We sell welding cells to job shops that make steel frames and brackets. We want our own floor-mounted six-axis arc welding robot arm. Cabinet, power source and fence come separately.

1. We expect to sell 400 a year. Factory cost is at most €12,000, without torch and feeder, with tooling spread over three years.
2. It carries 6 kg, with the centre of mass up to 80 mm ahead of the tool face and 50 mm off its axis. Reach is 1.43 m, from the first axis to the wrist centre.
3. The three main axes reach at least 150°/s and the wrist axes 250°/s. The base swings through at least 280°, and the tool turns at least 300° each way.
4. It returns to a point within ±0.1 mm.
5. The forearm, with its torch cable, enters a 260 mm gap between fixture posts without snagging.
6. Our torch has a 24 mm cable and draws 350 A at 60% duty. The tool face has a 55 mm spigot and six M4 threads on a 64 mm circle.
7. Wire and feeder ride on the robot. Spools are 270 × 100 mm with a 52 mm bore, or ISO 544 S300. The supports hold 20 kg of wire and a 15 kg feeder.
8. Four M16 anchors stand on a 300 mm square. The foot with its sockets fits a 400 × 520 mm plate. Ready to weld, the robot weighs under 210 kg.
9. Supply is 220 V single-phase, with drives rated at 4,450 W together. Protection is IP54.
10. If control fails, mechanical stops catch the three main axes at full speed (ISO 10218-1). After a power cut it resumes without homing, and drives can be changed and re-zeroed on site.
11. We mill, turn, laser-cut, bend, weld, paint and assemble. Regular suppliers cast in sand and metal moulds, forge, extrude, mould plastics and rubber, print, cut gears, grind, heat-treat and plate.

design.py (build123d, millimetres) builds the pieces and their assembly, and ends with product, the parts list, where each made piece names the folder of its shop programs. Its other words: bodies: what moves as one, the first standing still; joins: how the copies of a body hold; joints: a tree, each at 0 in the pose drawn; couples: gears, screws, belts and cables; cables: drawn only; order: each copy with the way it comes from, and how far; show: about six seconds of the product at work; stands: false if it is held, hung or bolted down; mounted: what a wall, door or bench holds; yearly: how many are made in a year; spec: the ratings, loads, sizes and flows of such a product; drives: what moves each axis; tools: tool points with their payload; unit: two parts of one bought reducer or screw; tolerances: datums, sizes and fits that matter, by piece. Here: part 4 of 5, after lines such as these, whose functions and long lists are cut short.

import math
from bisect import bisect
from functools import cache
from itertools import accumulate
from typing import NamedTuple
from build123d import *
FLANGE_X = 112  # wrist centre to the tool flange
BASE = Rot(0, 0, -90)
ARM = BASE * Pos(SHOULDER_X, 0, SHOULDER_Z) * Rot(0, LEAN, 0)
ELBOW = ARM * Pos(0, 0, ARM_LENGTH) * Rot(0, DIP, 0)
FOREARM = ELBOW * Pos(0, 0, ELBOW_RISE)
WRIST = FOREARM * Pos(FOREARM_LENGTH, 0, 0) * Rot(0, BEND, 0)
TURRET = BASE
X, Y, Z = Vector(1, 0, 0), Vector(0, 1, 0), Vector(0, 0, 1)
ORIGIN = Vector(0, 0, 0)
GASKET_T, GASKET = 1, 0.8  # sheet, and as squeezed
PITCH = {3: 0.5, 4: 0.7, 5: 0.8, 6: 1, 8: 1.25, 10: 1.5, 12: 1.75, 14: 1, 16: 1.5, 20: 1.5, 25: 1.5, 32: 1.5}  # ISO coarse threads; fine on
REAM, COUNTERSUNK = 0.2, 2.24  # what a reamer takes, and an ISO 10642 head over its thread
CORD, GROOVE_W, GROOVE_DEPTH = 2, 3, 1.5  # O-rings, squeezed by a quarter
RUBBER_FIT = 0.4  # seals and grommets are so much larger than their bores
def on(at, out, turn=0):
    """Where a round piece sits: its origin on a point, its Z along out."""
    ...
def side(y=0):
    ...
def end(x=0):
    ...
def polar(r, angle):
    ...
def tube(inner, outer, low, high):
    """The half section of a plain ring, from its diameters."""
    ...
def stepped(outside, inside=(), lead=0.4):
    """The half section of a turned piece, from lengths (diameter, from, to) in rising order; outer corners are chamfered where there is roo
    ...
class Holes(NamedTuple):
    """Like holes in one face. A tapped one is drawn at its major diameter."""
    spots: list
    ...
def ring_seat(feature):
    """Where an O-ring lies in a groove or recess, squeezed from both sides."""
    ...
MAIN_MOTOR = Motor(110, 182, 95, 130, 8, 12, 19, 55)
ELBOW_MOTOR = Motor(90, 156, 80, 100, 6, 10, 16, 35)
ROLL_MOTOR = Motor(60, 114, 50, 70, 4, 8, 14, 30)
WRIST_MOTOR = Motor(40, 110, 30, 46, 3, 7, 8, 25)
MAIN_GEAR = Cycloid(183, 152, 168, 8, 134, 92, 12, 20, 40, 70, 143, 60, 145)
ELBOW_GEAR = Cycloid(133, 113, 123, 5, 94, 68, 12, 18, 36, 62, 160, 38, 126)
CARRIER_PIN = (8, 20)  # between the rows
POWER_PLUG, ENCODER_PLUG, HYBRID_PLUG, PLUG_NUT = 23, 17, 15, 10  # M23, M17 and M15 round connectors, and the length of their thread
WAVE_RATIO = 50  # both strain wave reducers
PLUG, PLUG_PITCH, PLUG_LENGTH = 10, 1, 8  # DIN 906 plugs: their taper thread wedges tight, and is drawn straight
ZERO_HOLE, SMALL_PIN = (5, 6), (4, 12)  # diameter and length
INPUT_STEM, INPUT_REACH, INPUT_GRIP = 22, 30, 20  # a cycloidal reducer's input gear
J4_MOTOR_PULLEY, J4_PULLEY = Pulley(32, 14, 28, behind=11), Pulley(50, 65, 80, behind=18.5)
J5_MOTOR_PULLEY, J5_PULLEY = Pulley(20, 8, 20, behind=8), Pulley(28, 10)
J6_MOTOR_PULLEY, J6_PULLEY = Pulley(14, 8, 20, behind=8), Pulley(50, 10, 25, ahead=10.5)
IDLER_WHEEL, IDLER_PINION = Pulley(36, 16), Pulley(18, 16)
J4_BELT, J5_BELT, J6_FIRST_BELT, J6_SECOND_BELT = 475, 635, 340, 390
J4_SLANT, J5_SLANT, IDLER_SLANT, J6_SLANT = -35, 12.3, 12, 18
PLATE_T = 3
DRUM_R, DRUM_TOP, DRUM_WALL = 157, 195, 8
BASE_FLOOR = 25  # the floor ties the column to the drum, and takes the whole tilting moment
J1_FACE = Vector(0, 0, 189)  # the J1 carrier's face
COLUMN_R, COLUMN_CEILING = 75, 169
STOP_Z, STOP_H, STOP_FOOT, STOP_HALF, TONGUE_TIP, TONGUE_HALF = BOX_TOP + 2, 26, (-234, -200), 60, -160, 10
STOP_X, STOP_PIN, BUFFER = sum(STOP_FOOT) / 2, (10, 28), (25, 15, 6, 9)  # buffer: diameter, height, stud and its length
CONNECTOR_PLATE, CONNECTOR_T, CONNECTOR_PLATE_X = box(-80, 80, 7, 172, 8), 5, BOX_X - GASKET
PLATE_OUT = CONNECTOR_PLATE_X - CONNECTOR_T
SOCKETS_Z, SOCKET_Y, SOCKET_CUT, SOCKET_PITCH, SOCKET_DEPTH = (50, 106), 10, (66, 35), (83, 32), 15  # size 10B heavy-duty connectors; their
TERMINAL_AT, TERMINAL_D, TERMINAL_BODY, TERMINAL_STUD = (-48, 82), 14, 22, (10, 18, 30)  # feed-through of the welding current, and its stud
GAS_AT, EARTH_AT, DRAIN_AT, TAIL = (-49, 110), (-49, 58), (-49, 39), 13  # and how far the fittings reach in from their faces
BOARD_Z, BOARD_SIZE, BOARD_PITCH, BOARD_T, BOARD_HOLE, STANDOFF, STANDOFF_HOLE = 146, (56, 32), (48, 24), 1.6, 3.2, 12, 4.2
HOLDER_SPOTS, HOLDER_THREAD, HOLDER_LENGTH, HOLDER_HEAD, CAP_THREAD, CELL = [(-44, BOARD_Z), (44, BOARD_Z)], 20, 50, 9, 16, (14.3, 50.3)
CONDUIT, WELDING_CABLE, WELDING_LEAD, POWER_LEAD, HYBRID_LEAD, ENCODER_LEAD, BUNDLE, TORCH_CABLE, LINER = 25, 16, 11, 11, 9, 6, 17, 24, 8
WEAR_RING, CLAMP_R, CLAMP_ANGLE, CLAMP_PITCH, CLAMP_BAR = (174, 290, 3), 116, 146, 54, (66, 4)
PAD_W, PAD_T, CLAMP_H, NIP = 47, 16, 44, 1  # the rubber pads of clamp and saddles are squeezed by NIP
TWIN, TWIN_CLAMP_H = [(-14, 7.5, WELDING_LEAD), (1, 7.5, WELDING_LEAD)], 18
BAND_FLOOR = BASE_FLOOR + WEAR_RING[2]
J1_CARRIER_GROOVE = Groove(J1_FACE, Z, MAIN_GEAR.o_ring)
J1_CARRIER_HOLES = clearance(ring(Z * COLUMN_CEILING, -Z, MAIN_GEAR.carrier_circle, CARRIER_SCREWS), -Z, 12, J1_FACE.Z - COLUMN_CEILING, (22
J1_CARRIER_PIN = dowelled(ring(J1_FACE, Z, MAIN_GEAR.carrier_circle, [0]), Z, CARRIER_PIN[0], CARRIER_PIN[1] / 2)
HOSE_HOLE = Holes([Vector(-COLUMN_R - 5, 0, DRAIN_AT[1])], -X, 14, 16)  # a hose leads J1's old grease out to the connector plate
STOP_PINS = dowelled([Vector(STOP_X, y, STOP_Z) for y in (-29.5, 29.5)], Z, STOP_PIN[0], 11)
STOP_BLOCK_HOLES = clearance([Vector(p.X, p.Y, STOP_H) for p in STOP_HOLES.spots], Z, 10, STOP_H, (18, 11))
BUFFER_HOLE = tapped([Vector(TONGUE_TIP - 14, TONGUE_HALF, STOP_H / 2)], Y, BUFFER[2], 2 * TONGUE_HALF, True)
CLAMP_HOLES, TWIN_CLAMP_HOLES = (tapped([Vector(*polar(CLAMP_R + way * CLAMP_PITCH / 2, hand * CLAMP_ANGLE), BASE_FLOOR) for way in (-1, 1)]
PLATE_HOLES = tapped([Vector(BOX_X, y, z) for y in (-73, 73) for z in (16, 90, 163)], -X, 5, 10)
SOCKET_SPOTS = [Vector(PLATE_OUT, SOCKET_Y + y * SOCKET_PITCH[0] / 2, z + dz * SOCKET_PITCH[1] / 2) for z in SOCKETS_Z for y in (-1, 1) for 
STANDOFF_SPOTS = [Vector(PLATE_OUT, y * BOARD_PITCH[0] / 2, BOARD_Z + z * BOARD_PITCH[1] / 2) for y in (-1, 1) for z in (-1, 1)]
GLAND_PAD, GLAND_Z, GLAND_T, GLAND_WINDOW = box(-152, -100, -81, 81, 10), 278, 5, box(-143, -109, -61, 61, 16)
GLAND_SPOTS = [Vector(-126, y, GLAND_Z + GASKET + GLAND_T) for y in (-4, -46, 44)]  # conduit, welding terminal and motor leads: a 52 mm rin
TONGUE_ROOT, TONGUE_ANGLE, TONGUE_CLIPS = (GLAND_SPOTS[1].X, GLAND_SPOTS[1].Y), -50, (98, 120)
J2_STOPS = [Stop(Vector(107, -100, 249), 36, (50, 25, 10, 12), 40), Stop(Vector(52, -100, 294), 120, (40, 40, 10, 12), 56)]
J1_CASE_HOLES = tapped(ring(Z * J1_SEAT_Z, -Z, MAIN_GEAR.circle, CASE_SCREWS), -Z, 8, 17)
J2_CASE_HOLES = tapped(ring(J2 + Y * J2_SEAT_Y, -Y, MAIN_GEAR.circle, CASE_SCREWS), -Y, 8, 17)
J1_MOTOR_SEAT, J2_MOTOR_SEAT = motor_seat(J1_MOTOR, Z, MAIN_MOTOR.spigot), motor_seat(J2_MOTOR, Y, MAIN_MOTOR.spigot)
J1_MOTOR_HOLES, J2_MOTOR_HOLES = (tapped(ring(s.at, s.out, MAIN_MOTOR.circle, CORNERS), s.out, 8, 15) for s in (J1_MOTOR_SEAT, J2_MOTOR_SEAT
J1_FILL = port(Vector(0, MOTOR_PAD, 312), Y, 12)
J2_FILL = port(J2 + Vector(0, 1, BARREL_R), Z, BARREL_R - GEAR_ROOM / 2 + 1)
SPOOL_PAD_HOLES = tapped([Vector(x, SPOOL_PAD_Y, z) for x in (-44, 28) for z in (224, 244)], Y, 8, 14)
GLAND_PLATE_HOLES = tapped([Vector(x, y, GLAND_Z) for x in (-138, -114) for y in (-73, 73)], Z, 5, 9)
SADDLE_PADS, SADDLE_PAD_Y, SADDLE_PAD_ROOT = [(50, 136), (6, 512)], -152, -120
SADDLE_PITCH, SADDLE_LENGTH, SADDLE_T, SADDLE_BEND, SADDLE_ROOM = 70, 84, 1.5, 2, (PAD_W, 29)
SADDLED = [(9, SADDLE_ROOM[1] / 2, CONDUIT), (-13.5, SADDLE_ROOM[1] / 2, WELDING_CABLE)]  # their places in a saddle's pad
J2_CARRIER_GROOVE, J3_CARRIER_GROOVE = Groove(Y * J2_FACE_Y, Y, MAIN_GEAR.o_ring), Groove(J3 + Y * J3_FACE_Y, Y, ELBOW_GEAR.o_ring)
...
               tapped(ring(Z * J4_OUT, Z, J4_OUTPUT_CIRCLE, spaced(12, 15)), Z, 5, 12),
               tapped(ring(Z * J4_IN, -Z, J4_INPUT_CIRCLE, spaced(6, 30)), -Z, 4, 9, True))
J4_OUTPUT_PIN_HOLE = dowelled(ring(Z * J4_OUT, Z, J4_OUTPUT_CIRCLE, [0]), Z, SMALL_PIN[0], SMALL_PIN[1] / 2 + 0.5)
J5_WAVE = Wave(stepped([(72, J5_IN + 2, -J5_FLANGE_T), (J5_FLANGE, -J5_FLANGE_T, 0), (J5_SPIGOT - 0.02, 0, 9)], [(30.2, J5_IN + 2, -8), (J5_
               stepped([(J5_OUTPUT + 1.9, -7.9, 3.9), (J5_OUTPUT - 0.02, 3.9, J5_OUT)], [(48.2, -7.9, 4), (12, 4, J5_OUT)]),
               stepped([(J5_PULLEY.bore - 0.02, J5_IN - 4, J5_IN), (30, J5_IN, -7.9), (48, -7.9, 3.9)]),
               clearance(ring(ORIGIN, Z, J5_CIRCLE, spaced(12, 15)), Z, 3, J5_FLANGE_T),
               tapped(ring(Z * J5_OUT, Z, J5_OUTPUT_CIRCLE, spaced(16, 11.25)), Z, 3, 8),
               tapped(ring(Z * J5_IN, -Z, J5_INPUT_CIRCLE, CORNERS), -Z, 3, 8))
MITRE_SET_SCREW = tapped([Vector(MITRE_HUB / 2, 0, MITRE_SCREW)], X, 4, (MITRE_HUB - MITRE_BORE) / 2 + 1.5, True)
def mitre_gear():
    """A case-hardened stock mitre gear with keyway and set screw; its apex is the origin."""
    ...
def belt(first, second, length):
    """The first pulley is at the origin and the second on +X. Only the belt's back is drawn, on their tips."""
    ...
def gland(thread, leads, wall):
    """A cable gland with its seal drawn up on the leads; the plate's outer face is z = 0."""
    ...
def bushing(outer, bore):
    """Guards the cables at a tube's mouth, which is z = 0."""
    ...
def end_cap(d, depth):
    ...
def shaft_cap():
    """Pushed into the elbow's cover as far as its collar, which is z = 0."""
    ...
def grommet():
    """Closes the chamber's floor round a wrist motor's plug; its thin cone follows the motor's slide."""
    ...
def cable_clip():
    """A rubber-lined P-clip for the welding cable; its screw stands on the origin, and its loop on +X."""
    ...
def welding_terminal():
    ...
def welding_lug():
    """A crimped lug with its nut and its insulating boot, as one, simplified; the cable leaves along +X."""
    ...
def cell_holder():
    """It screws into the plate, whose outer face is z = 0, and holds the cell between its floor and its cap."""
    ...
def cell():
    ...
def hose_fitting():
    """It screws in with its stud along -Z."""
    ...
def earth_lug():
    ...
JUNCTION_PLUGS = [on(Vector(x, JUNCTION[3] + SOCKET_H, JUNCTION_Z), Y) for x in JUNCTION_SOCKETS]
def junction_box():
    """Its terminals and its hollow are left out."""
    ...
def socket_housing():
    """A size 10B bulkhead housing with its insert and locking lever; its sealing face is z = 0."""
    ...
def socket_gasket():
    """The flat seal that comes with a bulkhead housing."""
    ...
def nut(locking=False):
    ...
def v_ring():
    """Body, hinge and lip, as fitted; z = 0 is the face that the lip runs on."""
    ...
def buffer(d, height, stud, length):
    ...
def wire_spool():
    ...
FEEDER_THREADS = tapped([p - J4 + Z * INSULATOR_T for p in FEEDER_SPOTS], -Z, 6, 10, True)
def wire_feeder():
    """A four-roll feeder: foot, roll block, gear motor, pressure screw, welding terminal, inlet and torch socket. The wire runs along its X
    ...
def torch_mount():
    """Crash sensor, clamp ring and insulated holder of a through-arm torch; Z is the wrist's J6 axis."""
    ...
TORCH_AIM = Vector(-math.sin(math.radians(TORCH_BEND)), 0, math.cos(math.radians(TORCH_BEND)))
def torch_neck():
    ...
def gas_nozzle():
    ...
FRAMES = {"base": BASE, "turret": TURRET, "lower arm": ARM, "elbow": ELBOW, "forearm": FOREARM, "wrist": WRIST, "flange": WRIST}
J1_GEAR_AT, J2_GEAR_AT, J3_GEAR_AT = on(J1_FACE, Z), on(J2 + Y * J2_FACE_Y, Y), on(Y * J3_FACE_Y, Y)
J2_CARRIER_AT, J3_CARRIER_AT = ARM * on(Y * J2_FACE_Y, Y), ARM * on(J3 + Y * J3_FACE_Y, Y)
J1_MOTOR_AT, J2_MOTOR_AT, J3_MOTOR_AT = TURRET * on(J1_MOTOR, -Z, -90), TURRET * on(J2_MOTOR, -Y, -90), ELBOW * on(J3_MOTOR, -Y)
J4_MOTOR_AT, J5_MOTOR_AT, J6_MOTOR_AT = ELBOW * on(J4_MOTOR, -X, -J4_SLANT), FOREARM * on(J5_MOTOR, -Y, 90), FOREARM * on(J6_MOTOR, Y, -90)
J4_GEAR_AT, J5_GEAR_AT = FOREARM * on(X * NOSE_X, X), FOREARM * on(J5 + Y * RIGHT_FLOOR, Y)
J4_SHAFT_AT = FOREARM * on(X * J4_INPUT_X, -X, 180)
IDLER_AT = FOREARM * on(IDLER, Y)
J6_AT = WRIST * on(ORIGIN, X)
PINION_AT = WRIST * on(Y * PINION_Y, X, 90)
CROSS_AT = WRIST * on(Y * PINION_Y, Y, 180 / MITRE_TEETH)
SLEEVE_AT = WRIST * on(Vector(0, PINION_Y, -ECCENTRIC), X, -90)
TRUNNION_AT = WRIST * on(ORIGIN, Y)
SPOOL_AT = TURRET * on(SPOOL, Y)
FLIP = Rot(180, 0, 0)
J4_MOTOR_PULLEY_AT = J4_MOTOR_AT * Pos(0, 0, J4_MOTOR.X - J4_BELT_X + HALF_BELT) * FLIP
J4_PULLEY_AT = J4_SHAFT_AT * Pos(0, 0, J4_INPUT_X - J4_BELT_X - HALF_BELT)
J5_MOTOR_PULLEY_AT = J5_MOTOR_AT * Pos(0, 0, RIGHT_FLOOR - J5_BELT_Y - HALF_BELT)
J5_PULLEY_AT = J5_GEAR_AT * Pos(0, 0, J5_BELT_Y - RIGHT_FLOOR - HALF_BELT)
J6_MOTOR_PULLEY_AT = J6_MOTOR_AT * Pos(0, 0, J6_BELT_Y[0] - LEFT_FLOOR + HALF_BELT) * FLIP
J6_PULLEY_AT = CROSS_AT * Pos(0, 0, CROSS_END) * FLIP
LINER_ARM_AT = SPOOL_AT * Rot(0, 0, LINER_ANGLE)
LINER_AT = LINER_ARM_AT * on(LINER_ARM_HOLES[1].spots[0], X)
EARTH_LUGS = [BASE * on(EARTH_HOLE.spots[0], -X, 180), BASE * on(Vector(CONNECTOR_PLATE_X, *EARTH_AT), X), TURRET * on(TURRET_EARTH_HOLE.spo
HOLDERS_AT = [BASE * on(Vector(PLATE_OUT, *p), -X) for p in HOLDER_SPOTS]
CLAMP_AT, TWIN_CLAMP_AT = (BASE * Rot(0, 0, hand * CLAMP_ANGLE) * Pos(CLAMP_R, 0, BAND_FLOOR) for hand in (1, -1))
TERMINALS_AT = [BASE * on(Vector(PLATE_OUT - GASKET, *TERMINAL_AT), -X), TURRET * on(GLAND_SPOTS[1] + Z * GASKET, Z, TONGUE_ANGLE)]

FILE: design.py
J2_BUFFERS, J3_BUFFERS = ([frame * on(stop.at, stop.out) for stop in stops] for frame, stops in ((TURRET, J2_STOPS), (ELBOW, J3_STOPS)))
*TURRET_CLIPS, ELBOW_CLIP = CLIPS_AT = [*(TURRET * on(p, Z, TONGUE_ANGLE + 90) for p in TONGUE_SPOTS), ELBOW * on(CLIP_HOLE.spots[0], CLIP_WAY, 90)]
BUSHES_AT = [ELBOW * on(p - Z * BRACKET_T, -Z) for p in FEEDER_SPOTS]
BUNDLE_GLANDS = [ELBOW * on(hole.spots[0], hole.out) for hole in (BUNDLE_HOLES[0], JUNCTION_INLET)]
LEAD_GLANDS = [ELBOW * on(hole.spots[0], hole.out) for hole in JUNCTION_OUTLETS]
J4_PLUG, WRIST_PLUGS = J4_MOTOR_AT * on(*hybrid_socket(ROLL_MOTOR), -90), [at * on(*hybrid_socket(WRIST_MOTOR)) for at in (J5_MOTOR_AT, J6_MOTOR_AT)]
SADDLES_AT = [ARM * on(Vector(x, SADDLE_PAD_Y, z), -Y) for x, z in SADDLE_PADS]
STOP_AT = BASE * Pos(0, 0, STOP_Z)
SQUEEZE = (GASKET_T - GASKET) / 2
J1_PLUGS, J2_PLUGS, J3_PLUGS = ([at * on(Vector(far, 0, z), X, turn) for z, _, far in sockets(motor)] for at, motor, turn in ((J1_MOTOR_AT, MAIN_MOTOR, 90), (J2_MOTOR_AT, MAIN_MOTOR, 0), (J3_MOTOR_AT, ELBOW_MOTOR, 180)))


class Screws(NamedTuple):
    body: str
    standard: str
    size: int
    length: int
    places: list


def screws(body, frame, holes, lift, size, length, standard=CAP, way=1):
    """Screws in those holes, with their heads so far out from the holes' face; way = -1 puts them in from the other side."""
    return Screws(body, standard, size, length, [frame * on(p + holes.out * way * lift, holes.out * way) for p in holes.spots])


def key_screw(body, frame, hole, key, length):
    """Its tip bears on the key, and holds the hub along the shaft."""
    return screws(body, frame, hole, key.top + length - hole.spots[0].X, hole.d, length, SET)


def grease_plug(body, frame, hole, lift=0):
    return screws(body, frame, hole, lift, PLUG, PLUG_LENGTH, TAPER)


def earth_screws(body, lugs):
    return Screws(body, CAP, 5, 6, [place * Pos(0, 0, 1) for place in lugs])


def pins(body, frame, holes, size):
    """They are driven to the floor of those holes."""
    return screws(body, frame, holes, -holes.depth, *size, PIN)


def round_pin(body, frame, holes, size):
    """The first of a pair: it locates both ways."""
    return pins(body, frame, holes._replace(spots=holes.spots[:1]), size)


def clocking_pin(body, frame, holes, size, about=None):
    """A diamond pin in the last of those holes. Its lands stand across the line to the spigot or the round pin, so that their distance may stray."""
    at = holes.spots[-1]
    seat = Plane(at - holes.out * holes.depth, x_dir=at - (holes.spots[0] if about is None else about), z_dir=holes.out)
    return Screws(body, DIAMOND, *size, [frame * seat.location])


def draw_screw(body, frame, motor):
    return screws(body, frame, shaft_thread(motor), INPUT_GRIP, 5, 30)


# Cap screws are class 12.9, the others 10.9; in aluminium they are tightened to 70%, and the feeder's to 4 N m.
# All but the guard's go in with thread locker, which also seals the holes that are tapped through.
MAIN_FLANGE, ELBOW_FLANGE = (gear.flange_to - gear.flange_from for gear in (MAIN_GEAR, ELBOW_GEAR))
SCREWS = {
    "Plate screw": screws("base", BASE, PLATE_HOLES, GASKET + CONNECTOR_T, 5, 12),
    "Socket screw": screws("base", BASE, Holes(SOCKET_SPOTS, -X, 4, 0), GASKET + 4, 4, 10),
    "Earth screw": earth_screws("base", EARTH_LUGS[:2]),
    "Clamp screw": screws("base", BASE, CLAMP_HOLES, WEAR_RING[2] + CLAMP_H + CLAMP_BAR[1], 5, 60),
    "Twin clamp screw": screws("base", BASE, TWIN_CLAMP_HOLES, WEAR_RING[2] + TWIN_CLAMP_H + CLAMP_BAR[1], 5, 35),
    "Board screw": screws("base", BASE, Holes(STANDOFF_SPOTS, X, 3, 0), STANDOFF + BOARD_T, 3, 6),
    "Stop screw": screws("base", STOP_AT, STOP_BLOCK_HOLES, -STOP_BLOCK_HOLES.sink[1], 10, 30),
    "J1 carrier screw": screws("base", BASE, J1_CARRIER_HOLES, -1, 12, 40),
    "J1 case screw": screws("turret", TURRET, J1_CASE_HOLES, MAIN_FLANGE, 8, 35),
    "J2 case screw": screws("turret", TURRET, J2_CASE_HOLES, MAIN_FLANGE, 8, 35),
    "J1 motor screw": screws("turret", TURRET, J1_MOTOR_HOLES, MAIN_MOTOR.flange, 8, 25),
    "J2 motor screw": screws("turret", TURRET, J2_MOTOR_HOLES, MAIN_MOTOR.flange, 8, 25),
    "J1 fill plug": grease_plug("turret", TURRET, J1_FILL),
    "J2 fill plug": grease_plug("turret", TURRET, J2_FILL, -1),
    "Turret earth screw": earth_screws("turret", EARTH_LUGS[2:3]),
    "Tongue clip screw": Screws("turret", BUTTON, 5, 8, [place * Pos(0, 0, 2 * CLIP_BAND[1]) for place in TURRET_CLIPS]),
    "Gland plate screw": screws("turret", TURRET, GLAND_PLATE_HOLES, GASKET + GLAND_T, 5, 12),
    "Spool bracket screw": screws("turret", TURRET, SPOOL_PAD_HOLES, SPOOL_PLATE_T, 8, 16),
    "Spindle screw": screws("turret", SPOOL_AT, SPINDLE_HOLES, 2 * SPOOL_PLATE_T, 6, 20),
    "Guard screw": screws("turret", SPOOL_AT, GUARD_HOLES, GUARD_WASHER[2], 5, 8, BUTTON),
    "J1 gear screw": draw_screw("J1 rotor", J1_MOTOR_AT, MAIN_MOTOR),
    "J2 gear screw": draw_screw("J2 rotor", J2_MOTOR_AT, MAIN_MOTOR),
    "J3 gear screw": draw_screw("J3 rotor", J3_MOTOR_AT, ELBOW_MOTOR),
    "J2 carrier screw": screws("lower arm", ARM, J2_CARRIER_HOLES, -1, 12, 40),
    "J3 carrier screw": screws("lower arm", ARM, J3_CARRIER_HOLES, -1, 12, 40),
    "J2 drain plug": grease_plug("lower arm", ARM, J2_DRAIN),
    "J3 drain plug": grease_plug("lower arm", ARM, J3_DRAIN),
    "Arm earth screw": earth_screws("lower arm", EARTH_LUGS[3:]),
    "Arm saddle screw": screws("lower arm", ARM, SADDLE_HOLES, SADDLE_T, 4, 8),
    "J3 case screw": screws("elbow", ELBOW, J3_CASE_HOLES, ELBOW_FLANGE, 5, 30),
    "J3 motor screw": screws("elbow", ELBOW, J3_MOTOR_HOLES, ELBOW_MOTOR.flange, 6, 20),
    "J3 fill plug": grease_plug("elbow", ELBOW, J3_FILL, -2),
    "J4 case screw": screws("elbow", ELBOW, J4_CASE_HOLES, J4_FLANGE_T, 5, 20),
    "J4 key plug": screws("elbow", ELBOW, J4_KEY_HOLE, -2, 6, 6, SET),
    "J4 motor screw": screws("elbow", J4_MOTOR_AT, motor_screws(ROLL_MOTOR), ROLL_MOTOR.flange, ROLL_MOTOR.screw, 12, way=-1),
    "J4 plate screw": screws("elbow", ELBOW, J4_PLATE_HOLES, J4_PLATE_T, 4, 12),
    "Elbow cover screw": screws("elbow", ELBOW, ELBOW_COVER_HOLES, GASKET + ELBOW_COVER_T, 4, 16),
    "Feeder bracket screw": screws("elbow", ELBOW, FEEDER_PAD_HOLES, BRACKET_T, 6, 16),
    "Feeder screw": screws("elbow", FOREARM, FEEDER_THREADS, INSULATOR_T + BRACKET_T + BUSH[3] + BUSH_WASHER[2], 6, 25),
    "Clip screw": screws("elbow", ELBOW, CLIP_HOLE, 2 * CLIP_BAND[1], 5, 12, BUTTON),
    "Junction screw": screws("elbow", ELBOW, JUNCTION_HOLES, -JUNCTION_HOLES.sink[1], 4, 40),
    "J4 shaft screw": screws("J4 input", J4_SHAFT_AT, J4_SHAFT_HOLES, J4_SHAFT_HOLES.depth, 4, 14, way=-1),
    "J4 pulley screw": key_screw("J4 input", J4_PULLEY_AT, J4_PULLEY.set_screw(), J4_KEY, 6),
    "J4 motor pulley screw": key_screw("J4 rotor", J4_MOTOR_PULLEY_AT, J4_MOTOR_PULLEY.set_screw(), shaft_key(ROLL_MOTOR), 5),
    "J4 output screw": screws("forearm", FOREARM, J4_OUTPUT_HOLES, J4_OUTPUT_HOLES.depth + GUIDE_FLANGE[1], 5, 25, way=-1),
    "Neck screw": screws("forearm", FOREARM, FORK_HOLES, (6 * COUNTERSUNK - FORK_HOLES.countersink()[0]) / 2 - FORK_HOLES.countersink()[1], 6, 30, SUNK),
    "J5 case screw": screws("forearm", FOREARM, J5_CASE_HOLES, J5_FLANGE_T, 3, 16),
    "J5 motor screw": screws("forearm", J5_MOTOR_AT, motor_screws(WRIST_MOTOR), WRIST_MOTOR.flange, WRIST_MOTOR.screw, 10, way=-1),
    "J6 motor screw": screws("forearm", J6_MOTOR_AT, motor_screws(WRIST_MOTOR), WRIST_MOTOR.flange, WRIST_MOTOR.screw, 10, way=-1),
    "J5 plate screw": screws("forearm", FOREARM, J5_PLATE_HOLES, PLATE_T, 4, 12, BUTTON),
    "J6 plate screw": screws("forearm", FOREARM, J6_PLATE_HOLES, PLATE_T, 4, 12, BUTTON),
    "Idler seat screw": screws("forearm", FOREARM, IDLER_HOLES, PLATE_T, 4, 12, BUTTON),
    "Idler screw": screws("forearm", IDLER_AT, IDLER_SEAT_TAP, 0.4 + IDLER_WASHER[2], 4, 10, BUTTON),
    "Right cover screw": screws("forearm", FOREARM, RIGHT_RIM_HOLES, GASKET + COVER_GRIP, 4, 16),
    "Left cover screw": screws("forearm", FOREARM, LEFT_RIM_HOLES, GASKET + COVER_GRIP, 4, 16),
    "J5 pulley screw": screws("J5 input", J5_PULLEY_AT, J5_PULLEY_HOLES, -J5_PULLEY_HOLES.sink[1], 3, 14),
    "J5 motor pulley screw": key_screw("J5 rotor", J5_MOTOR_PULLEY_AT, J5_MOTOR_PULLEY.set_screw(), shaft_key(WRIST_MOTOR), 5),
    "J6 motor pulley screw": key_screw("J6 rotor", J6_MOTOR_PULLEY_AT, J6_MOTOR_PULLEY.set_screw(), shaft_key(WRIST_MOTOR), 5),
    "J6 pulley screw": key_screw("cross shaft", J6_PULLEY_AT, J6_PULLEY.set_screw(), PULLEY_KEY, 6),
    "Cross gear screw": key_screw("cross shaft", CROSS_AT, MITRE_SET_SCREW, GEAR_KEY, 4),
    "Pinion gear screw": key_screw("pinion shaft", PINION_AT, MITRE_SET_SCREW, GEAR_KEY, 4),
    "J5 output screw": screws("wrist", WRIST, J5_OUTPUT_HOLES, J5_OUTPUT_HOLES.depth + CAP_T, 3, 25, way=-1),
    "Trunnion screw": screws("wrist", TRUNNION_AT, TRUNNION_SCREW_HOLES, -TRUNNION_SCREW_HOLES.sink[1], 4, 25),
    "Sleeve screw": screws("wrist", WRIST, SLEEVE_HOLES, ECCENTRIC + SLEEVE_LEDGE + SLEEVE_SCREW[1] + SLEEVE_HOLES.spots[0].Z, *SLEEVE_SCREW, SET),
    "J6 fill plug": grease_plug("wrist", WRIST, HEAD_FILL, 1.5),
    "Head cover screw": screws("wrist", WRIST, HEAD_HOLES, HEAD_COVER_T - HEAD_COVER_HOLES.sink[1], 4, 16),
    "Flange screw": screws("flange", J6_AT, FLANGE_SCREW_HOLES, -FLANGE_SCREW_HOLES.sink[1], 3, 20),
    "Adapter screw": screws("flange", J6_AT, ADAPTER_HOLES, -ADAPTER_HOLES.sink[1], 4, 16),
    "Torch screw": screws("flange", J6_AT, TORCH_HOLES, TORCH_FLANGE_T, 4, 16),
    "J1 carrier pin": clocking_pin("base", BASE, J1_CARRIER_PIN, CARRIER_PIN, J1_FACE),
    "Stop pin": pins("base", BASE, STOP_PINS, STOP_PIN),
    "Drive pin": pins("spool", SPOOL_AT, DRIVE_PIN._replace(depth=DRIVE_PIN.depth + 0.4), CARRIER_PIN),  # its chamfered end sinks into the drill's cone
    "J2 carrier pin": clocking_pin("lower arm", ARM, J2_CARRIER_PIN, CARRIER_PIN, J2_CARRIER_GROOVE.at),
    "J3 carrier pin": clocking_pin("lower arm", ARM, J3_CARRIER_PIN, CARRIER_PIN, J3_CARRIER_GROOVE.at),
    "Elbow cover pin": round_pin("elbow", ELBOW, ELBOW_COVER_PINS, SMALL_PIN),
    "Elbow cover diamond pin": clocking_pin("elbow", ELBOW, ELBOW_COVER_PINS, SMALL_PIN),

    "J4 output pin": clocking_pin("forearm", FOREARM, J4_OUTPUT_PIN, SMALL_PIN, X * J4_OUTPUT_X),
    "Neck pin": clocking_pin("forearm", FOREARM, NECK_PIN_HOLE, NECK_PIN, X * NECK_END),
    "Head cover pin": round_pin("wrist", WRIST, HEAD_PINS, SMALL_PIN),
    "Head cover diamond pin": clocking_pin("wrist", WRIST, HEAD_PINS, SMALL_PIN),
    "Ring gear pin": clocking_pin("flange", J6_AT, RING_PIN, SMALL_PIN, Z * RING_JOURNAL[2]),
    "Tool pin": clocking_pin("flange", J6_AT, TOOL_PIN, SMALL_PIN, Z * FLANGE_X),
    "Torch pin": clocking_pin("flange", J6_AT, TORCH_PIN, SMALL_PIN, Z * TORCH_X),
}


def fitted(name):
    kind = SCREWS[name]
    return [place * screw(kind.standard, kind.size, kind.length) for place in kind.places]


def lying(plane):
    return plane.location


if __name__ == "__main__":
    saddle, motor_plate, side_gasket = make_saddle(), make_wrist_motor_plate(), make_side_gasket()
    saddle_pad, clamp_bar, clip = make_saddle_pad(), make_clamp_bar(), cable_clip()
    housing, stop_buffer, standoff = socket_housing(), buffer(*BUFFER), washer(3, STANDOFF_HOLE, STANDOFF)
    assembly = Compound(children=[
        BASE * make_base(),  # Base-1
        BASE * lying(end(CONNECTOR_PLATE_X - SQUEEZE)) * make_connector_gasket(),  # Connector gasket-1
        BASE * lying(end(PLATE_OUT)) * make_connector_plate(),  # Connector plate-1
        *[BASE * on(Vector(PLATE_OUT + SQUEEZE, SOCKET_Y, z), -X) * socket_gasket() for z in SOCKETS_Z],  # Socket gasket
        BASE * on(Vector(PLATE_OUT - GASKET, SOCKET_Y, SOCKETS_Z[0]), -X) * housing,  # Power socket-1
        BASE * on(Vector(PLATE_OUT - GASKET, SOCKET_Y, SOCKETS_Z[1]), -X, 180) * housing,  # Encoder socket-1
        *[place * Pos(0, 0, -GASKET - SQUEEZE) * washer(TERMINAL_D + 0.2, TERMINAL_BODY, GASKET_T) for place in TERMINALS_AT],  # Terminal seal
        *[place * welding_terminal() for place in TERMINALS_AT],  # Welding terminal
        TERMINALS_AT[0] * Pos(0, 0, TERMINAL_STUD[1]) * nut(),  # Terminal nut-1
        BASE * on(Vector(PLATE_OUT, *GAS_AT), -X) * hose_fitting(),  # Gas inlet-1
        BASE * on(Vector(PLATE_OUT, *DRAIN_AT), -X) * hose_fitting(),  # Grease outlet-1
        BASE * on(Z * COLUMN_CEILING, -Z) * hose_fitting(),  # Drain fitting-1
        BASE * on(HOSE_HOLE.spots[0] + X * 3.5, X) * washer(8, HOSE_HOLE.d + RUBBER_FIT, 10),  # Hose grommet-1
        *[place * earth_lug() for place in EARTH_LUGS],  # Earth lug
        *[BASE * on(p, X) * standoff for p in STANDOFF_SPOTS],  # Standoff
        BASE * on(Vector(PLATE_OUT + STANDOFF, 0, BOARD_Z), X) * make_battery_board(),  # Battery board-1
        *[place * cell_holder() for place in HOLDERS_AT],  # Cell holder
        *[place * Pos(0, 0, HOLDER_HEAD - 5 - CELL[1]) * cell() for place in HOLDERS_AT],  # Cell
        *[place * Pos(0, 0, HOLDER_HEAD) * turned(stepped([(CAP_THREAD, -5, 0), (24, 0, 9)], lead=0.8)) for place in HOLDERS_AT],  # Cell cap
        BASE * Pos(0, 0, BASE_FLOOR) * make_wear_ring(),  # Wear ring-1
        CLAMP_AT * lying(side(PAD_T / 2)) * make_clamp_pad(),  # Clamp pad-1
        TWIN_CLAMP_AT * lying(side(PAD_T / 2)) * make_twin_pad(),  # Twin pad-1
        *[place * Pos(0, 0, h) * clamp_bar for place, h in ((CLAMP_AT, CLAMP_H), (TWIN_CLAMP_AT, TWIN_CLAMP_H))],  # Clamp bar
        STOP_AT * make_stop_block(),  # Stop block-1
        *[STOP_AT * on(BUFFER_HOLE.spots[0] + Y * (way - 1) * TONGUE_HALF, Y * way) * stop_buffer for way in (-1, 1)],  # Buffer
        BASE * ring_seat(J1_CARRIER_GROOVE) * o_ring(MAIN_GEAR.o_ring),  # Main carrier O-ring-1
        BASE * J1_GEAR_AT * cycloid_carrier(MAIN_GEAR),  # J1 carrier-1

        TURRET * make_turret(),  # Turret-1
        TURRET * Pos(0, 0, DRUM_TOP) * v_ring(),  # J1 face seal-1
        TURRET * J1_GEAR_AT * cycloid_case(MAIN_GEAR),  # J1 reducer case-1
        *[TURRET * place * case_ring(MAIN_GEAR) for place in (J1_GEAR_AT, J2_GEAR_AT)],  # Main case O-ring
        TURRET * ring_seat(J1_MOTOR_SEAT) * o_ring(MAIN_MOTOR.spigot),  # Main motor O-ring-1
        J1_MOTOR_AT * motor_case(MAIN_MOTOR),  # J1 motor-1
        J1_MOTOR_AT * motor_rotor(MAIN_MOTOR),  # J1 rotor-1
        J1_MOTOR_AT * input_gear(MAIN_GEAR, MAIN_MOTOR),  # J1 input gear-1
        TURRET * J2_GEAR_AT * cycloid_case(MAIN_GEAR),  # J2 reducer case-1
        TURRET * ring_seat(J2_MOTOR_SEAT) * o_ring(MAIN_MOTOR.spigot),  # Main motor O-ring-2
        J2_MOTOR_AT * motor_case(MAIN_MOTOR),  # J2 motor-1
        J2_MOTOR_AT * motor_rotor(MAIN_MOTOR),  # J2 rotor-1
        J2_MOTOR_AT * input_gear(MAIN_GEAR, MAIN_MOTOR),  # J2 input gear-1
        TURRET * Pos(0, 0, GLAND_Z - SQUEEZE) * make_gland_gasket(),  # Gland gasket-1
        TURRET * Pos(0, 0, GLAND_Z + GASKET) * make_gland_plate(),  # Gland plate-1
        TURRET * Pos(GLAND_SPOTS[0]) * gland(*GLANDS[0], GLAND_T),  # Conduit gland-1
        TERMINALS_AT[1] * welding_lug(),  # Welding lug-1
        TURRET * Pos(GLAND_SPOTS[2]) * gland(*GLANDS[2], GLAND_T),  # Motor gland-1
        *[places[0] * plug(POWER_PLUG, True) for places in (J1_PLUGS, J3_PLUGS)],  # Angled power plug
        *[places[1] * plug(ENCODER_PLUG, False) for places in (J1_PLUGS, J2_PLUGS)],  # Encoder plug
        J2_PLUGS[0] * plug(POWER_PLUG, False),  # Power plug-1
        J3_PLUGS[1] * plug(ENCODER_PLUG, True),  # Angled encoder plug-1
        J2_BUFFERS[0] * buffer(*J2_STOPS[0].size),  # J2 front buffer-1
        J2_BUFFERS[1] * buffer(*J2_STOPS[1].size),  # J2 rear buffer-1

        TURRET * lying(side(SPOOL.Y)) * make_spool_bracket(),  # Spool bracket-1
        LINER_ARM_AT * make_liner_arm(),  # Liner arm-1
        LINER_AT * gland(LINER_THREAD, ((LINER, 0, 0),), SPOOL_PLATE_T),  # Liner connector-1
        SPOOL_AT * make_spool_guard(),  # Spool guard-1
        *[SPOOL_AT * Pos(p) * washer(*GUARD_WASHER) for p in GUARD_HOLES.spots],  # Guard washer
        SPOOL_AT * make_spindle(),  # Spindle-1
        SPOOL_AT * Pos(0, 0, SPINDLE_FLANGE_T) * make_drag_washer(),  # Drag washer-1
        SPOOL_AT * make_spool_hub(),  # Spool hub-1
        SPOOL_AT * Pos(0, 0, HUB_JOURNAL_END) * washer(*THRUST_WASHER),  # Thrust washer-1
        SPOOL_AT * Pos(0, 0, SPRING_FROM) * make_drag_spring(),  # Drag spring-1
        SPOOL_AT * Pos(0, 0, DRAG_SEAT) * washer(*END_WASHER),  # End washer-1
        SPOOL_AT * Pos(0, 0, DRAG_SEAT + END_WASHER[2]) * nut(locking=True),  # Spindle nut-1
        SPOOL_AT * Pos(0, 0, SPOOL_FROM) * wire_spool(),  # Spool-1
        SPOOL_AT * Pos(0, 0, SPOOL_FROM) * turned(tube(132, WOUND_D, 5, SPOOL_W - 9)),  # Welding wire-1
        SPOOL_AT * Pos(0, 0, NUT_FROM) * make_hub_nut(),  # Hub nut-1

        ARM * make_lower_arm(),  # Lower arm-1
        ARM * ring_seat(J2_CARRIER_GROOVE) * o_ring(MAIN_GEAR.o_ring),  # Main carrier O-ring-2
        J2_CARRIER_AT * cycloid_carrier(MAIN_GEAR),  # J2 carrier-1
        ARM * ring_seat(J3_CARRIER_GROOVE) * o_ring(ELBOW_GEAR.o_ring),  # J3 carrier O-ring-1
        J3_CARRIER_AT * cycloid_carrier(ELBOW_GEAR),  # J3 carrier-1
        *[place * saddle for place in SADDLES_AT],  # Saddle
        *[place * lying(side(PAD_T / 2)) * saddle_pad for place in SADDLES_AT],  # Saddle pad

        ELBOW * make_elbow(),  # Elbow housing-1
        *[place * buffer(*J3_BUFFER) for place in J3_BUFFERS],  # J3 buffer
        ELBOW * J3_GEAR_AT * cycloid_case(ELBOW_GEAR),  # J3 reducer case-1
        ELBOW * J3_GEAR_AT * case_ring(ELBOW_GEAR),  # J3 case O-ring-1
        ELBOW * ring_seat(J3_MOTOR_SEAT) * o_ring(ELBOW_MOTOR.spigot),  # J3 motor O-ring-1
        J3_MOTOR_AT * motor_case(ELBOW_MOTOR),  # J3 motor-1
        J3_MOTOR_AT * motor_rotor(ELBOW_MOTOR),  # J3 rotor-1
        J3_MOTOR_AT * input_gear(ELBOW_GEAR, ELBOW_MOTOR),  # J3 input gear-1
        J4_GEAR_AT * turned(J4_WAVE.case, J4_WAVE.case_holes),  # J4 reducer case-1
        J4_GEAR_AT * turned(J4_WAVE.output, J4_WAVE.output_threads, J4_OUTPUT_PIN_HOLE),  # J4 reducer output-1
        J4_GEAR_AT * turned(J4_WAVE.generator, J4_WAVE.input_threads),  # J4 wave generator-1
        J4_SHAFT_AT * make_j4_shaft(),  # J4 shaft-1
        J4_SHAFT_AT * J4_KEY.cutters()[0],  # J4 key-1
        ELBOW * on(J4_BEARING_SEAT.at, -X) * bearing(*J4_BEARING, "inner"),  # J4 bearing inner-1
        ELBOW * on(J4_BEARING_SEAT.at, -X) * bearing(*J4_BEARING, "outer"),  # J4 bearing outer-1
        J4_PULLEY_AT * make_j4_pulley(),  # J4 pulley-1
        J4_MOTOR_AT * motor_case(ROLL_MOTOR),  # J4 motor-1
        J4_MOTOR_AT * motor_rotor(ROLL_MOTOR),  # J4 rotor-1
        J4_MOTOR_AT * make_j4_motor_plate(),  # J4 motor plate-1
        J4_MOTOR_PULLEY_AT * make_j4_motor_pulley(),  # J4 motor pulley-1
        FOREARM * on(X * J4_BELT_X, X, J4_SLANT) * belt(J4_PULLEY, J4_MOTOR_PULLEY, J4_BELT),  # J4 belt-1
        ELBOW * lying(end(COVER_X - SQUEEZE)) * make_elbow_gasket(),  # Elbow gasket-1
        ELBOW * lying(end(COVER_X - ELBOW_COVER_T)) * make_elbow_cover(),  # Elbow cover-1
        FOREARM * on(X * (COVER_X - ELBOW_COVER_T), X) * lip_seal(*GUIDE_SEAL),  # Guide seal-1
        ELBOW * on(Vector(COVER_X - ELBOW_COVER_T, *LOBE), -X) * shaft_cap(),  # Shaft cap-1
        ELBOW * on(ELBOW_GLAND, -Y, 30) * gland(*GLANDS[0], GLAND_T),  # Elbow gland-1
        *[place * gland(BUNDLE_THREAD, ((BUNDLE, 0, 0),), GLAND_T) for place in BUNDLE_GLANDS],  # Bundle gland
        *[place * clip for place in CLIPS_AT],  # Cable clip
        ELBOW * make_feeder_bracket(),  # Feeder bracket-1
        ELBOW * Pos(0, 0, SHELF_Z) * make_feeder_insulator(),  # Feeder insulator-1
        *[place * turned(stepped([(BUSH[1], 0.5 - BRACKET_T - INSULATOR_T, 0), (BUSH[2], 0, BUSH[3])], [(BUSH[0], 0.5 - BRACKET_T - INSULATOR_T, BUSH[3])])) for place in BUSHES_AT],  # Insulating bush
        *[place * Pos(0, 0, BUSH[3]) * washer(*BUSH_WASHER) for place in BUSHES_AT],  # Bush washer
        FOREARM * wire_feeder(),  # Wire feeder-1
        ELBOW * junction_box(),  # Junction box-1
        *[ELBOW * place * plug(HYBRID_PLUG, False) for place in JUNCTION_PLUGS],  # Hybrid plug
        *[place * gland(LEAD_THREAD, ((HYBRID_LEAD, 0, 0),), GLAND_T) for place in LEAD_GLANDS[::2]],  # Lead gland
        LEAD_GLANDS[1] * gland(LEAD_THREAD, ((ENCODER_LEAD, 0, 0),), GLAND_T),  # Encoder gland-1
        J4_PLUG * plug(HYBRID_PLUG, True),  # Angled hybrid plug-1

        FOREARM * make_neck(),  # Forearm neck-1
        FOREARM * on(ORIGIN, X) * make_guide_tube(),  # Guide tube-1
        *[FOREARM * on(X * x, way) * bushing(*GUIDE_TUBE[:2]) for x, way in ((GUIDE_TUBE[2], X), (GUIDE_FRONT, -X))],  # Tube bushing
        FOREARM * make_fork(),  # Fork-1
        *[place * wrist_plug() for place in WRIST_PLUGS],  # Wrist plug
        *[FOREARM * on(p, Z) * grommet() for p in GROMMET_SPOTS],  # Grommet
        *[FOREARM * on(Vector(CROTCH_X - 0.5, p.Y, p.Z), -X) * end_cap(KEY_HOLE, 4) for p in KEY_HOLES.spots],  # Key hole cap
        J5_GEAR_AT * turned(J5_WAVE.case, J5_WAVE.case_holes),  # J5 reducer case-1
        WRIST * on(Y * RIGHT_FLOOR, Y) * turned(J5_WAVE.output, J5_WAVE.output_threads),  # J5 reducer output-1
        J5_GEAR_AT * turned(J5_WAVE.generator, J5_WAVE.input_threads),  # J5 wave generator-1
        J5_PULLEY_AT * make_j5_pulley(),  # J5 pulley-1
        J5_MOTOR_AT * motor_case(WRIST_MOTOR),  # J5 motor-1
        J5_MOTOR_AT * motor_rotor(WRIST_MOTOR),  # J5 rotor-1
        FOREARM * on(J5_MOTOR, -Y) * motor_plate,  # Wrist motor plate-1
        J5_MOTOR_PULLEY_AT * make_j5_motor_pulley(),  # J5 motor pulley-1
        FOREARM * on(J5 + Y * J5_BELT_Y, -Y, 180 - J5_SLANT) * belt(J5_PULLEY, J5_MOTOR_PULLEY, J5_BELT),  # J5 belt-1
        J6_MOTOR_AT * motor_case(WRIST_MOTOR),  # J6 motor-1
        J6_MOTOR_AT * motor_rotor(WRIST_MOTOR),  # J6 rotor-1
        FOREARM * on(J6_MOTOR + Y * PLATE_T, -Y) * motor_plate,  # Wrist motor plate-2
        J6_MOTOR_PULLEY_AT * make_j6_motor_pulley(),  # J6 motor pulley-1
        IDLER_AT * make_idler_seat(),  # Idler seat-1
        *[IDLER_AT * Pos(0, 0, IDLER_LIFT + z) * bearing(*IDLER_BEARING, "inner") for z in (0, IDLER_SPAN)],  # Idler bearing inner
        *[IDLER_AT * Pos(0, 0, IDLER_LIFT + z) * bearing(*IDLER_BEARING, "outer") for z in (0, IDLER_SPAN)],  # Idler bearing outer
        IDLER_AT * Pos(0, 0, IDLER_LIFT + IDLER_BEARING[2]) * washer(8.2, 10, IDLER_SPAN - IDLER_BEARING[2]),  # Idler spacer-1
        IDLER_AT * Pos(0, 0, IDLER_TOP) * washer(*IDLER_WASHER),  # Idler washer-1
        IDLER_AT * Pos(0, 0, IDLER_LIFT) * make_idler_pulley(),  # Idler pulley-1
        FOREARM * on(IDLER + Y * (J6_BELT_Y[0] - LEFT_FLOOR), -Y, 180 - J6_SLANT) * belt(IDLER_WHEEL, J6_MOTOR_PULLEY, J6_FIRST_BELT),  # J6 first belt-1
        FOREARM * on(J5 + Y * J6_BELT_Y[1], -Y, 180 - IDLER_SLANT) * belt(J6_PULLEY, IDLER_PINION, J6_SECOND_BELT),  # J6 second belt-1
        TRUNNION_AT * Pos(0, 0, LEFT_FLOOR - J5_BEARING[2]) * bearing(*J5_BEARING, "inner"),  # J5 bearing inner-1
        TRUNNION_AT * Pos(0, 0, LEFT_FLOOR - J5_BEARING[2]) * bearing(*J5_BEARING, "outer"),  # J5 bearing outer-1
        *[FOREARM * lying(side(y + SQUEEZE)) * side_gasket for y in (RIGHT_RIM, LEFT_RIM + GASKET)],  # Side gasket
        FOREARM * Pos(0, RIGHT_RIM - GASKET, 0) * make_right_cover(),  # Right cover-1
        FOREARM * Pos(0, LEFT_RIM + GASKET, 0) * make_left_cover(),  # Left cover-1

        WRIST * make_wrist_body(),  # Wrist body-1
        TRUNNION_AT * Pos(0, 0, CAP_Y) * make_j5_cap(),  # J5 cap-1
        TRUNNION_AT * make_trunnion(),  # Trunnion-1
        CROSS_AT * make_cross_shaft(),  # Cross shaft-1
        *[TRUNNION_AT * Pos(0, 0, y) * bearing(*CROSS_BEARING, "inner") for y in CROSS_BEARINGS_Y],  # Cross bearing inner
        *[TRUNNION_AT * Pos(0, 0, y) * bearing(*CROSS_BEARING, "outer") for y in CROSS_BEARINGS_Y],  # Cross bearing outer
        TRUNNION_AT * Pos(0, 0, TRUNNION_FLOOR) * washer(*SHIM_RING),  # Shim ring-1

        *[place * Pos(0, 0, MITRE_BACK) * washer(*MESH_SHIM) for place in (CROSS_AT, PINION_AT)],  # Mesh shim
        CROSS_AT * PULLEY_KEY.cutters()[0],  # Pulley key-1
        *[place * GEAR_KEY.cutters()[0] for place in (CROSS_AT, PINION_AT)],  # Gear key
        J6_PULLEY_AT * make_j6_pulley(),  # J6 pulley-1
        *[place * mitre_gear() for place in (CROSS_AT, PINION_AT)],  # Mitre gear
        PINION_AT * make_pinion_shaft(),  # Pinion shaft-1
        *[PINION_AT * Pos(0, 0, x) * bearing(*PINION_BEARING, "inner") for x in (LOWER_BEARING_X, UPPER_BEARING_X)],  # Pinion bearing inner
        *[PINION_AT * Pos(0, 0, x) * bearing(*PINION_BEARING, "outer") for x in (LOWER_BEARING_X, UPPER_BEARING_X)],  # Pinion bearing outer
        PINION_AT * Pos(0, 0, UPPER_BEARING_X + PINION_BEARING[2]) * washer(*PINION_SPACER),  # Pinion spacer-1
        SLEEVE_AT * make_bearing_sleeve(),  # Bearing sleeve-1
        SLEEVE_AT * Pos(0, 0, TOWER_TOP) * end_cap(PINION_BORE, 4),  # End cap-1
        *[WRIST * place * end_cap(TOWER_KEY_HOLES.d, 4) for place in TOWER_PLUG_SEATS],  # Tower plug
        J6_AT * Pos(0, 0, HEAD_FACE - 32) * lip_seal(SLEEVE_D, 62, 5),  # Sleeve seal-1
        J6_AT * make_ring_gear(),  # Ring gear-1
        J6_AT * Pos(0, 0, HEAD_TOP + 1) * bushing(SLEEVE_D - 2, TORCH_BORE),  # Wrist bushing-1
        J6_AT * Pos(0, 0, J6_BEARING_X) * bearing(*J6_BEARING, "inner"),  # J6 bearing inner-1
        J6_AT * Pos(0, 0, J6_BEARING_X) * bearing(*J6_BEARING, "outer"),  # J6 bearing outer-1
        J6_AT * Pos(0, 0, HEAD_FACE + (HEAD_GAP + GROOVE_DEPTH) / 2) * o_ring(HEAD_GROOVE.bore),  # Head O-ring-1
        J6_AT * Pos(0, 0, HEAD_FACE) * make_head_cover(),  # Head cover-1
        J6_AT * Pos(0, 0, HEAD_FACE + HEAD_COVER_T) * FLIP * lip_seal(FLANGE_D, 85, 6),  # Flange seal-1
        J6_AT * make_tool_flange(),  # Tool flange-1
        J6_AT * make_torch_adapter(),  # Torch adapter-1
        J6_AT * torch_mount(),  # Torch mount-1
        J6_AT * Rot(0, 0, TORCH_TURN) * torch_neck(),  # Torch neck-1
        J6_AT * Rot(0, 0, TORCH_TURN) * Pos(Z * TORCH_BEND_X + TORCH_AIM * NOZZLE_FROM) * Rot(0, -TORCH_BEND, 0) * gas_nozzle(),  # Gas nozzle-1

        *fitted("Plate screw"),  # Plate screw
        *fitted("Socket screw"),  # Socket screw
        *fitted("Earth screw"),  # Earth screw
        *fitted("Clamp screw"),  # Clamp screw
        *fitted("Twin clamp screw"),  # Twin clamp screw
        *fitted("Board screw"),  # Board screw
        *fitted("Stop screw"),  # Stop screw
        *fitted("J1 carrier screw"),  # J1 carrier screw
        *fitted("J1 case screw"),  # J1 case screw
        *fitted("J2 case screw"),  # J2 case screw
        *fitted("J1 motor screw"),  # J1 motor screw
        *fitted("J2 motor screw"),  # J2 motor screw
        *fitted("J1 fill plug"),  # J1 fill plug
        *fitted("J2 fill plug"),  # J2 fill plug
        *fitted("Turret earth screw"),  # Turret earth screw
        *fitted("Tongue clip screw"),  # Tongue clip screw
        *fitted("Gland plate screw"),  # Gland plate screw
        *fitted("Spool bracket screw"),  # Spool bracket screw
        *fitted("Spindle screw"),  # Spindle screw
        *fitted("Guard screw"),  # Guard screw
        *fitted("J1 gear screw"),  # J1 gear screw
        *fitted("J2 gear screw"),  # J2 gear screw
        *fitted("J3 gear screw"),  # J3 gear screw
        *fitted("J2 carrier screw"),  # J2 carrier screw
        *fitted("J3 carrier screw"),  # J3 carrier screw
        *fitted("J2 drain plug"),  # J2 drain plug
        *fitted("J3 drain plug"),  # J3 drain plug
        *fitted("Arm earth screw"),  # Arm earth screw
        *fitted("Arm saddle screw"),  # Arm saddle screw
        *fitted("J3 case screw"),  # J3 case screw
        *fitted("J3 motor screw"),  # J3 motor screw
        *fitted("J3 fill plug"),  # J3 fill plug
        *fitted("J4 case screw"),  # J4 case screw
        *fitted("J4 key plug"),  # J4 key plug
        *fitted("J4 motor screw"),  # J4 motor screw
        *fitted("J4 plate screw"),  # J4 plate screw
        *fitted("Elbow cover screw"),  # Elbow cover screw
        *fitted("Feeder bracket screw"),  # Feeder bracket screw
        *fitted("Feeder screw"),  # Feeder screw
        *fitted("Clip screw"),  # Clip screw
        *fitted("Junction screw"),  # Junction screw
        *fitted("J4 shaft screw"),  # J4 shaft screw
        *fitted("J4 pulley screw"),  # J4 pulley screw
        *fitted("J4 motor pulley screw"),  # J4 motor pulley screw
        *fitted("J4 output screw"),  # J4 output screw
        *fitted("Neck screw"),  # Neck screw
        *fitted("J5 case screw"),  # J5 case screw
        *fitted("J5 motor screw"),  # J5 motor screw
        *fitted("J6 motor screw"),  # J6 motor screw
        *fitted("J5 plate screw"),  # J5 plate screw
        *fitted("J6 plate screw"),  # J6 plate screw
        *fitted("Idler seat screw"),  # Idler seat screw
        *fitted("Idler screw"),  # Idler screw
        *fitted("Right cover screw"),  # Right cover screw
        *fitted("Left cover screw"),  # Left cover screw
        *fitted("J5 pulley screw"),  # J5 pulley screw
        *fitted("J5 motor pulley screw"),  # J5 motor pulley screw
        *fitted("J6 motor pulley screw"),  # J6 motor pulley screw
        *fitted("J6 pulley screw"),  # J6 pulley screw
        *fitted("Cross gear screw"),  # Cross gear screw
        *fitted("Pinion gear screw"),  # Pinion gear screw
        *fitted("J5 output screw"),  # J5 output screw
        *fitted("Trunnion screw"),  # Trunnion screw
        *fitted("Sleeve screw"),  # Sleeve screw
        *fitted("J6 fill plug"),  # J6 fill plug
        *fitted("Head cover screw"),  # Head cover screw
        *fitted("Flange screw"),  # Flange screw
        *fitted("Adapter screw"),  # Adapter screw
        *fitted("Torch screw"),  # Torch screw
        *fitted("J1 carrier pin"),  # J1 carrier pin
        *fitted("Stop pin"),  # Stop pin
        *fitted("Drive pin"),  # Drive pin
        *fitted("J2 carrier pin"),  # J2 carrier pin
        *fitted("J3 carrier pin"),  # J3 carrier pin
        *fitted("Elbow cover pin"),  # Elbow cover pin
        *fitted("Elbow cover diamond pin"),  # Elbow cover diamond pin
        *fitted("J4 output pin"),  # J4 output pin
        *fitted("Neck pin"),  # Neck pin
        *fitted("Head cover pin"),  # Head cover pin
        *fitted("Head cover diamond pin"),  # Head cover diamond pin
        *fitted("Ring gear pin"),  # Ring gear pin
        *fitted("Tool pin"),  # Tool pin
        *fitted("Torch pin"),  # Torch pin
    ])


# ================================================================ the product
def spot(frame, *point):
    return [round(v, 3) for v in (frame * Pos(*point)).position]


def aim(frame, direction):
    return [round(v, 6) for v in (frame * Pos(Vector(direction).normalized())).position - frame.position]


def one(*names):
    return [name if name.rpartition("-")[2].isdigit() else name + "-1" for name in names]


def every(name, count=0):
    return [f"{name}-{k + 1}" for k in range(count or len(SCREWS[name].places))]


def made(name, material, finish, **more):
    return {name: dict(folder=name.lower().replace(" ", "_"), material=material, finish=finish, **more)}


def thread(male, d, start, stop, pitch=0):
    return {"male": male, "d": d, "pitch": pitch or PITCH[d], "from": list(start), "to": list(stop)}


def threads(*groups):
    return [thread(False, holes.d, p, p - holes.out * holes.depth, holes.pitch) for holes in groups for p in holes.spots]


def stud(d, length, pitch=0):
    return [thread(True, d, ORIGIN, -Z * length, pitch)]


def bought(what, finish, grams=None, material=None, threads=()):
    return {key: value for key, value in dict(bought=what, finish=finish, grams=grams, material=material, threads=threads).items() if value}


def fastener(kind):
    if kind.standard == TAPER:
        return bought(f"taper plug DIN 906 M{PLUG} x {PLUG_PITCH}", "zinc steel", 4, "steel", stud(PLUG, PLUG_LENGTH, PLUG_PITCH))
    if kind.standard == DIAMOND:
        return bought(f"{DIAMOND} {kind.size} x {kind.length}, hardened and ground, shank p6, head f7", "steel", material="steel")
    return {"bought": f"{kind.standard} {'M' * (kind.standard != PIN)}{kind.size}x{kind.length}"}


def servo(axis, what, motor, grams):
    """The large ones stand in their reducers' grease, and so have a lip seal on the shaft."""
    small = motor.frame <= 60
    what = f"AC servo motor {what}, 220 V, up to 4300 rpm, with {'' if small else 'shaft seal, '}24 V brake, 17-bit absolute encoder and thermal protector ({axis})"
    at, out = hybrid_socket(motor)
    on_case = [thread(True, HYBRID_PLUG, at, at - out * SOCKET_H, 1)] if small else [thread(True, d, (far, 0, z), (far - PLUG_NUT - 1, 0, z), 1) for z, d, far in sockets(motor)]
    return {f"{axis} motor": bought(what, BLACK, round(0.78 * grams), threads=on_case),
            f"{axis} rotor": bought(what, "steel", round(0.22 * grams), threads=[] if small else threads(shaft_thread(motor)))}


def cycloid(axis, size, gear, grams):
    what = f"two-stage cycloidal reducer size {size}, {gear.ratio}:1 ({axis})"
    return {f"{axis} reducer case": bought(what, "blackened steel", round(0.36 * grams)), f"{axis} carrier": bought(what, "steel", round(0.59 * grams), threads=threads(carrier_threads(gear))),
            f"{axis} input gear": bought(what, "steel", round(0.05 * grams))}


def strain_wave(axis, size, wave, grams):
    what = f"strain wave reducer {size} with crossed roller bearing, {WAVE_RATIO}:1"
    return {f"{axis} reducer case": bought(what, "blackened steel", round(0.42 * grams)), f"{axis} reducer output": bought(what, "steel", round(0.38 * grams), threads=threads(wave.output_threads)),
            f"{axis} wave generator": bought(what, "steel", round(0.2 * grams), threads=threads(wave.input_threads))}


def rings(name, what, grams=None):
    return {f"{name} inner": bought(what, "steel", grams and 0.4 * grams), f"{name} outer": bought(what, "steel", grams and 0.6 * grams)}


def hinge(name, carrier, body, frame, span=None, **more):
    """A joint about the Z axis of that frame."""
    return dict(name=name, type="hinge", on=carrier, moves=body, at=spot(frame, 0, 0, 0), axis=aim(frame, Z), **({"range": span} if span else {}), **more)


def put(copies, frame=BASE, way=Z, travel=0, **more):
    return {"put": one(*copies) if isinstance(copies, (list, tuple)) else one(copies), **({"from": aim(frame, way), "travel": travel} if travel else {}), **more}


def drive(name, travel=0):
    """Screws go in along their own axis."""
    kind = SCREWS[name]
    return put(every(name), kind.places[0], Z, travel or kind.length + 2)


def group(name, steps, frame, way, travel):
    return [{"group": name, "steps": steps}, {"put": ["@" + name], "from": aim(frame, way), "travel": travel}]


def pair(name, k=1):
    return [f"{name} inner-{k}", f"{name} outer-{k}"]


def reducer(axis, o_ring, frame, way):
    """A cycloidal reducer takes the O-ring on its spigot, and is screwed into its housing."""
    return [*group(f"{axis} reducer", [put([f"{axis} reducer case", f"{axis} carrier"]), put(o_ring, in_place="opened")], frame, way, 80), drive(f"{axis} case screw")]


def main_drive(axis, at, motor):
    """A large motor takes its input gear on the bench, and is eased into mesh."""
    return [*group(f"{axis} drive", [put([f"{axis} motor", f"{axis} rotor"]), put(f"{axis} input gear", at, Z, 60), drive(f"{axis} gear screw")], at, -Z, 160), drive(f"{axis} motor screw", motor.length + 20)]


def belt_drive(axis, at, plate, motor, *more):
    """A small motor takes its sliding plate and its pulley in front of its window; the screws come in along its flutes."""
    steps = [put([f"{axis} motor", f"{axis} rotor"]), put(plate, at, Z, 35), drive(f"{axis} motor screw", motor.length), put(f"{axis} motor pulley", at, Z, 35), drive(f"{axis} motor pulley screw"), *more]
    return [*group(f"{axis} drive", steps, at, Z, 150), drive(f"{axis} plate screw")]


def cable(d, finish, *stations):
    """Stations are (body, x, y, z) in that body's frame, with a direction where the cable is held; elsewhere it runs fair."""
    points = [Vector(spot(FRAMES[s[0]], *s[1:4])) for s in stations]
    steps = [(b - a).normalized() for a, b in zip(points, points[1:])]
    fair = [steps[0], *(a + b for a, b in zip(steps, steps[1:])), steps[-1]]
    return {"d": d, "finish": finish, "through": [[s[0], list(p), aim(FRAMES[s[0]], s[4]) if len(s) > 4 else aim(Pos(), v)] for s, p, v in zip(stations, points, fair)]}


def into_plug(body, place, d, angled, lead):
    """The last two stations of a motor's cable."""
    frame, out = FRAMES[body].inverse() * place, X if angled else Z
    tail = out * plug_length(d) + Z * KNEE * d * angled
    return [(body, *spot(frame, *p), Vector(aim(frame, -out))) for p in (tail + out * lead, tail)[not lead:]]


def leaving(body, place, *point, way=Z):
    """A station at a point of a gland, lug or clip."""
    frame = FRAMES[body].inverse() * place
    return body, *spot(frame, *point), Vector(aim(frame, way))


def from_the_plate(start, *slack):
    """A lead's end on the connector plate, and its service loop. The loops let the plate come 80 mm back for wiring"""
    return [("base", *start, X), *[("base", *p) for p in slack]]


def in_band(place, angle, hand=1):
    """A station on the wear ring, left (1) or right (-1) of the column."""
    return "base", *polar(CLAMP_R + place[0], hand * angle), BAND_FLOOR + place[1], Vector(polar(1, hand * (angle - 90)))


def round_the_column(place, outlet, rise, hand=1):
    """Through the clamp, along the wear ring, up in a U and back to an outlet in the turret. The U rolls round the column by half of J1's turn, so the length stays the same."""
    r, low = CLAMP_R + place[0], BAND_FLOOR + place[1]
    apex = U_ANGLE - math.degrees((U_MIDDLE - low) / r)
    lower = [in_band(place, a, hand) for a in (CLAMP_MOUTH, 2 * CLAMP_ANGLE - CLAMP_MOUTH, 115, 85, U_ANGLE)]
    upper = [("turret", *polar(r, hand * a), 2 * U_MIDDLE - low, Vector(polar(1, hand * (a + 90)))) for a in (U_ANGLE, (U_ANGLE + rise) / 2, rise)]
    return [*lower, ("base", *polar(r, hand * apex), U_MIDDLE, Z), *upper, ("turret", *outlet, Z)]


def through_gland(place, gland, rise, *climb):
    """Round the column, and up through a gland of the turret."""
    *band, mouth = round_the_column(place, gland - Z * 8, rise)
    return [*band, *[("turret", *p) for p in climb], mouth, ("turret", *gland + Z * 20, Z)]


def in_saddle(pad, k):
    """The two stations of the conduit (0) or the welding cable (1) in a saddle."""
    return [("lower arm", pad[0] + SADDLED[k][0], SADDLE_PAD_Y - SADDLED[k][1], pad[1] + way * PAD_T / 2, Z) for way in (-1, 1)]


GREY, BLACK, RUBBER, ORANGE, EARTH_GREEN = "#8e9296 paint", "#1b1c1f paint", "black rubber", "#c8553a rubber", "#86a832 rubber"
ALLOY, CAST_ALLOY, PLATE_STEEL = "aluminium 6061-T6", "aluminium A356", "mild steel S235"  # the foundry delivers A356 in the T6 temper
J4_RATIO = WAVE_RATIO * J4_PULLEY.teeth / J4_MOTOR_PULLEY.teeth  # 78
J4_DRAG = 0.4  # N m at the motor, of the large hollow reducer. With it, a 0.25 s ramp to full speed takes 1.7 N m, half the motor's peak
J5_RATIO = WAVE_RATIO * J5_PULLEY.teeth / J5_MOTOR_PULLEY.teeth  # 70
J6_RATIO = IDLER_WHEEL.teeth / J6_MOTOR_PULLEY.teeth * J6_PULLEY.teeth / IDLER_PINION.teeth * RING_TEETH / PINION_TEETH  # 30
TORCH = "robot MIG torch 350 A, air cooled, through-arm, with crash sensor and rotary coupling"
SPOOL_NAME = "15 kg spool of coppered welding wire ER70S-6, 1.2 mm"
LOW_SADDLE, HIGH_SADDLE = SADDLE_PADS
PLATE_BACK = PLATE_OUT - GASKET + SOCKET_DEPTH
U_ANGLE, U_MIDDLE = 55, 120  # where the harness turns back in the base
CLAMP_MOUTH = CLAMP_ANGLE + 4
PINNED = {"J1 carrier pin": "Base", "Stop pin": "Base", "Drive pin": "Spool hub", "J2 carrier pin": "Lower arm", "J3 carrier pin": "Lower arm", "Elbow cover pin": "Elbow housing",
          "Elbow cover diamond pin": "Elbow housing", "J4 output pin": "Forearm neck", "Neck pin": "Forearm neck", "Head cover pin": "Wrist body", "Head cover diamond pin": "Wrist body",
          "Ring gear pin": "Ring gear", "Tool pin": "Tool flange", "Torch pin": "Torch adapter"}

BODIES = {
    "base": one("Base", "Connector gasket", "Connector plate", *every("Socket gasket", 2), "Power socket", "Encoder socket", "Terminal seal", "Welding terminal", "Terminal nut", "Gas inlet", "Grease outlet",
                "Drain fitting", "Hose grommet", *every("Earth lug", 2), *every("Standoff", 4), "Battery board", "Stop block", *every("Buffer", 2), "Main carrier O-ring", "J1 carrier",
                *every("Cell holder", 2), *every("Cell", 2), *every("Cell cap", 2), "Wear ring", "Clamp pad", "Twin pad", *every("Clamp bar", 2)),
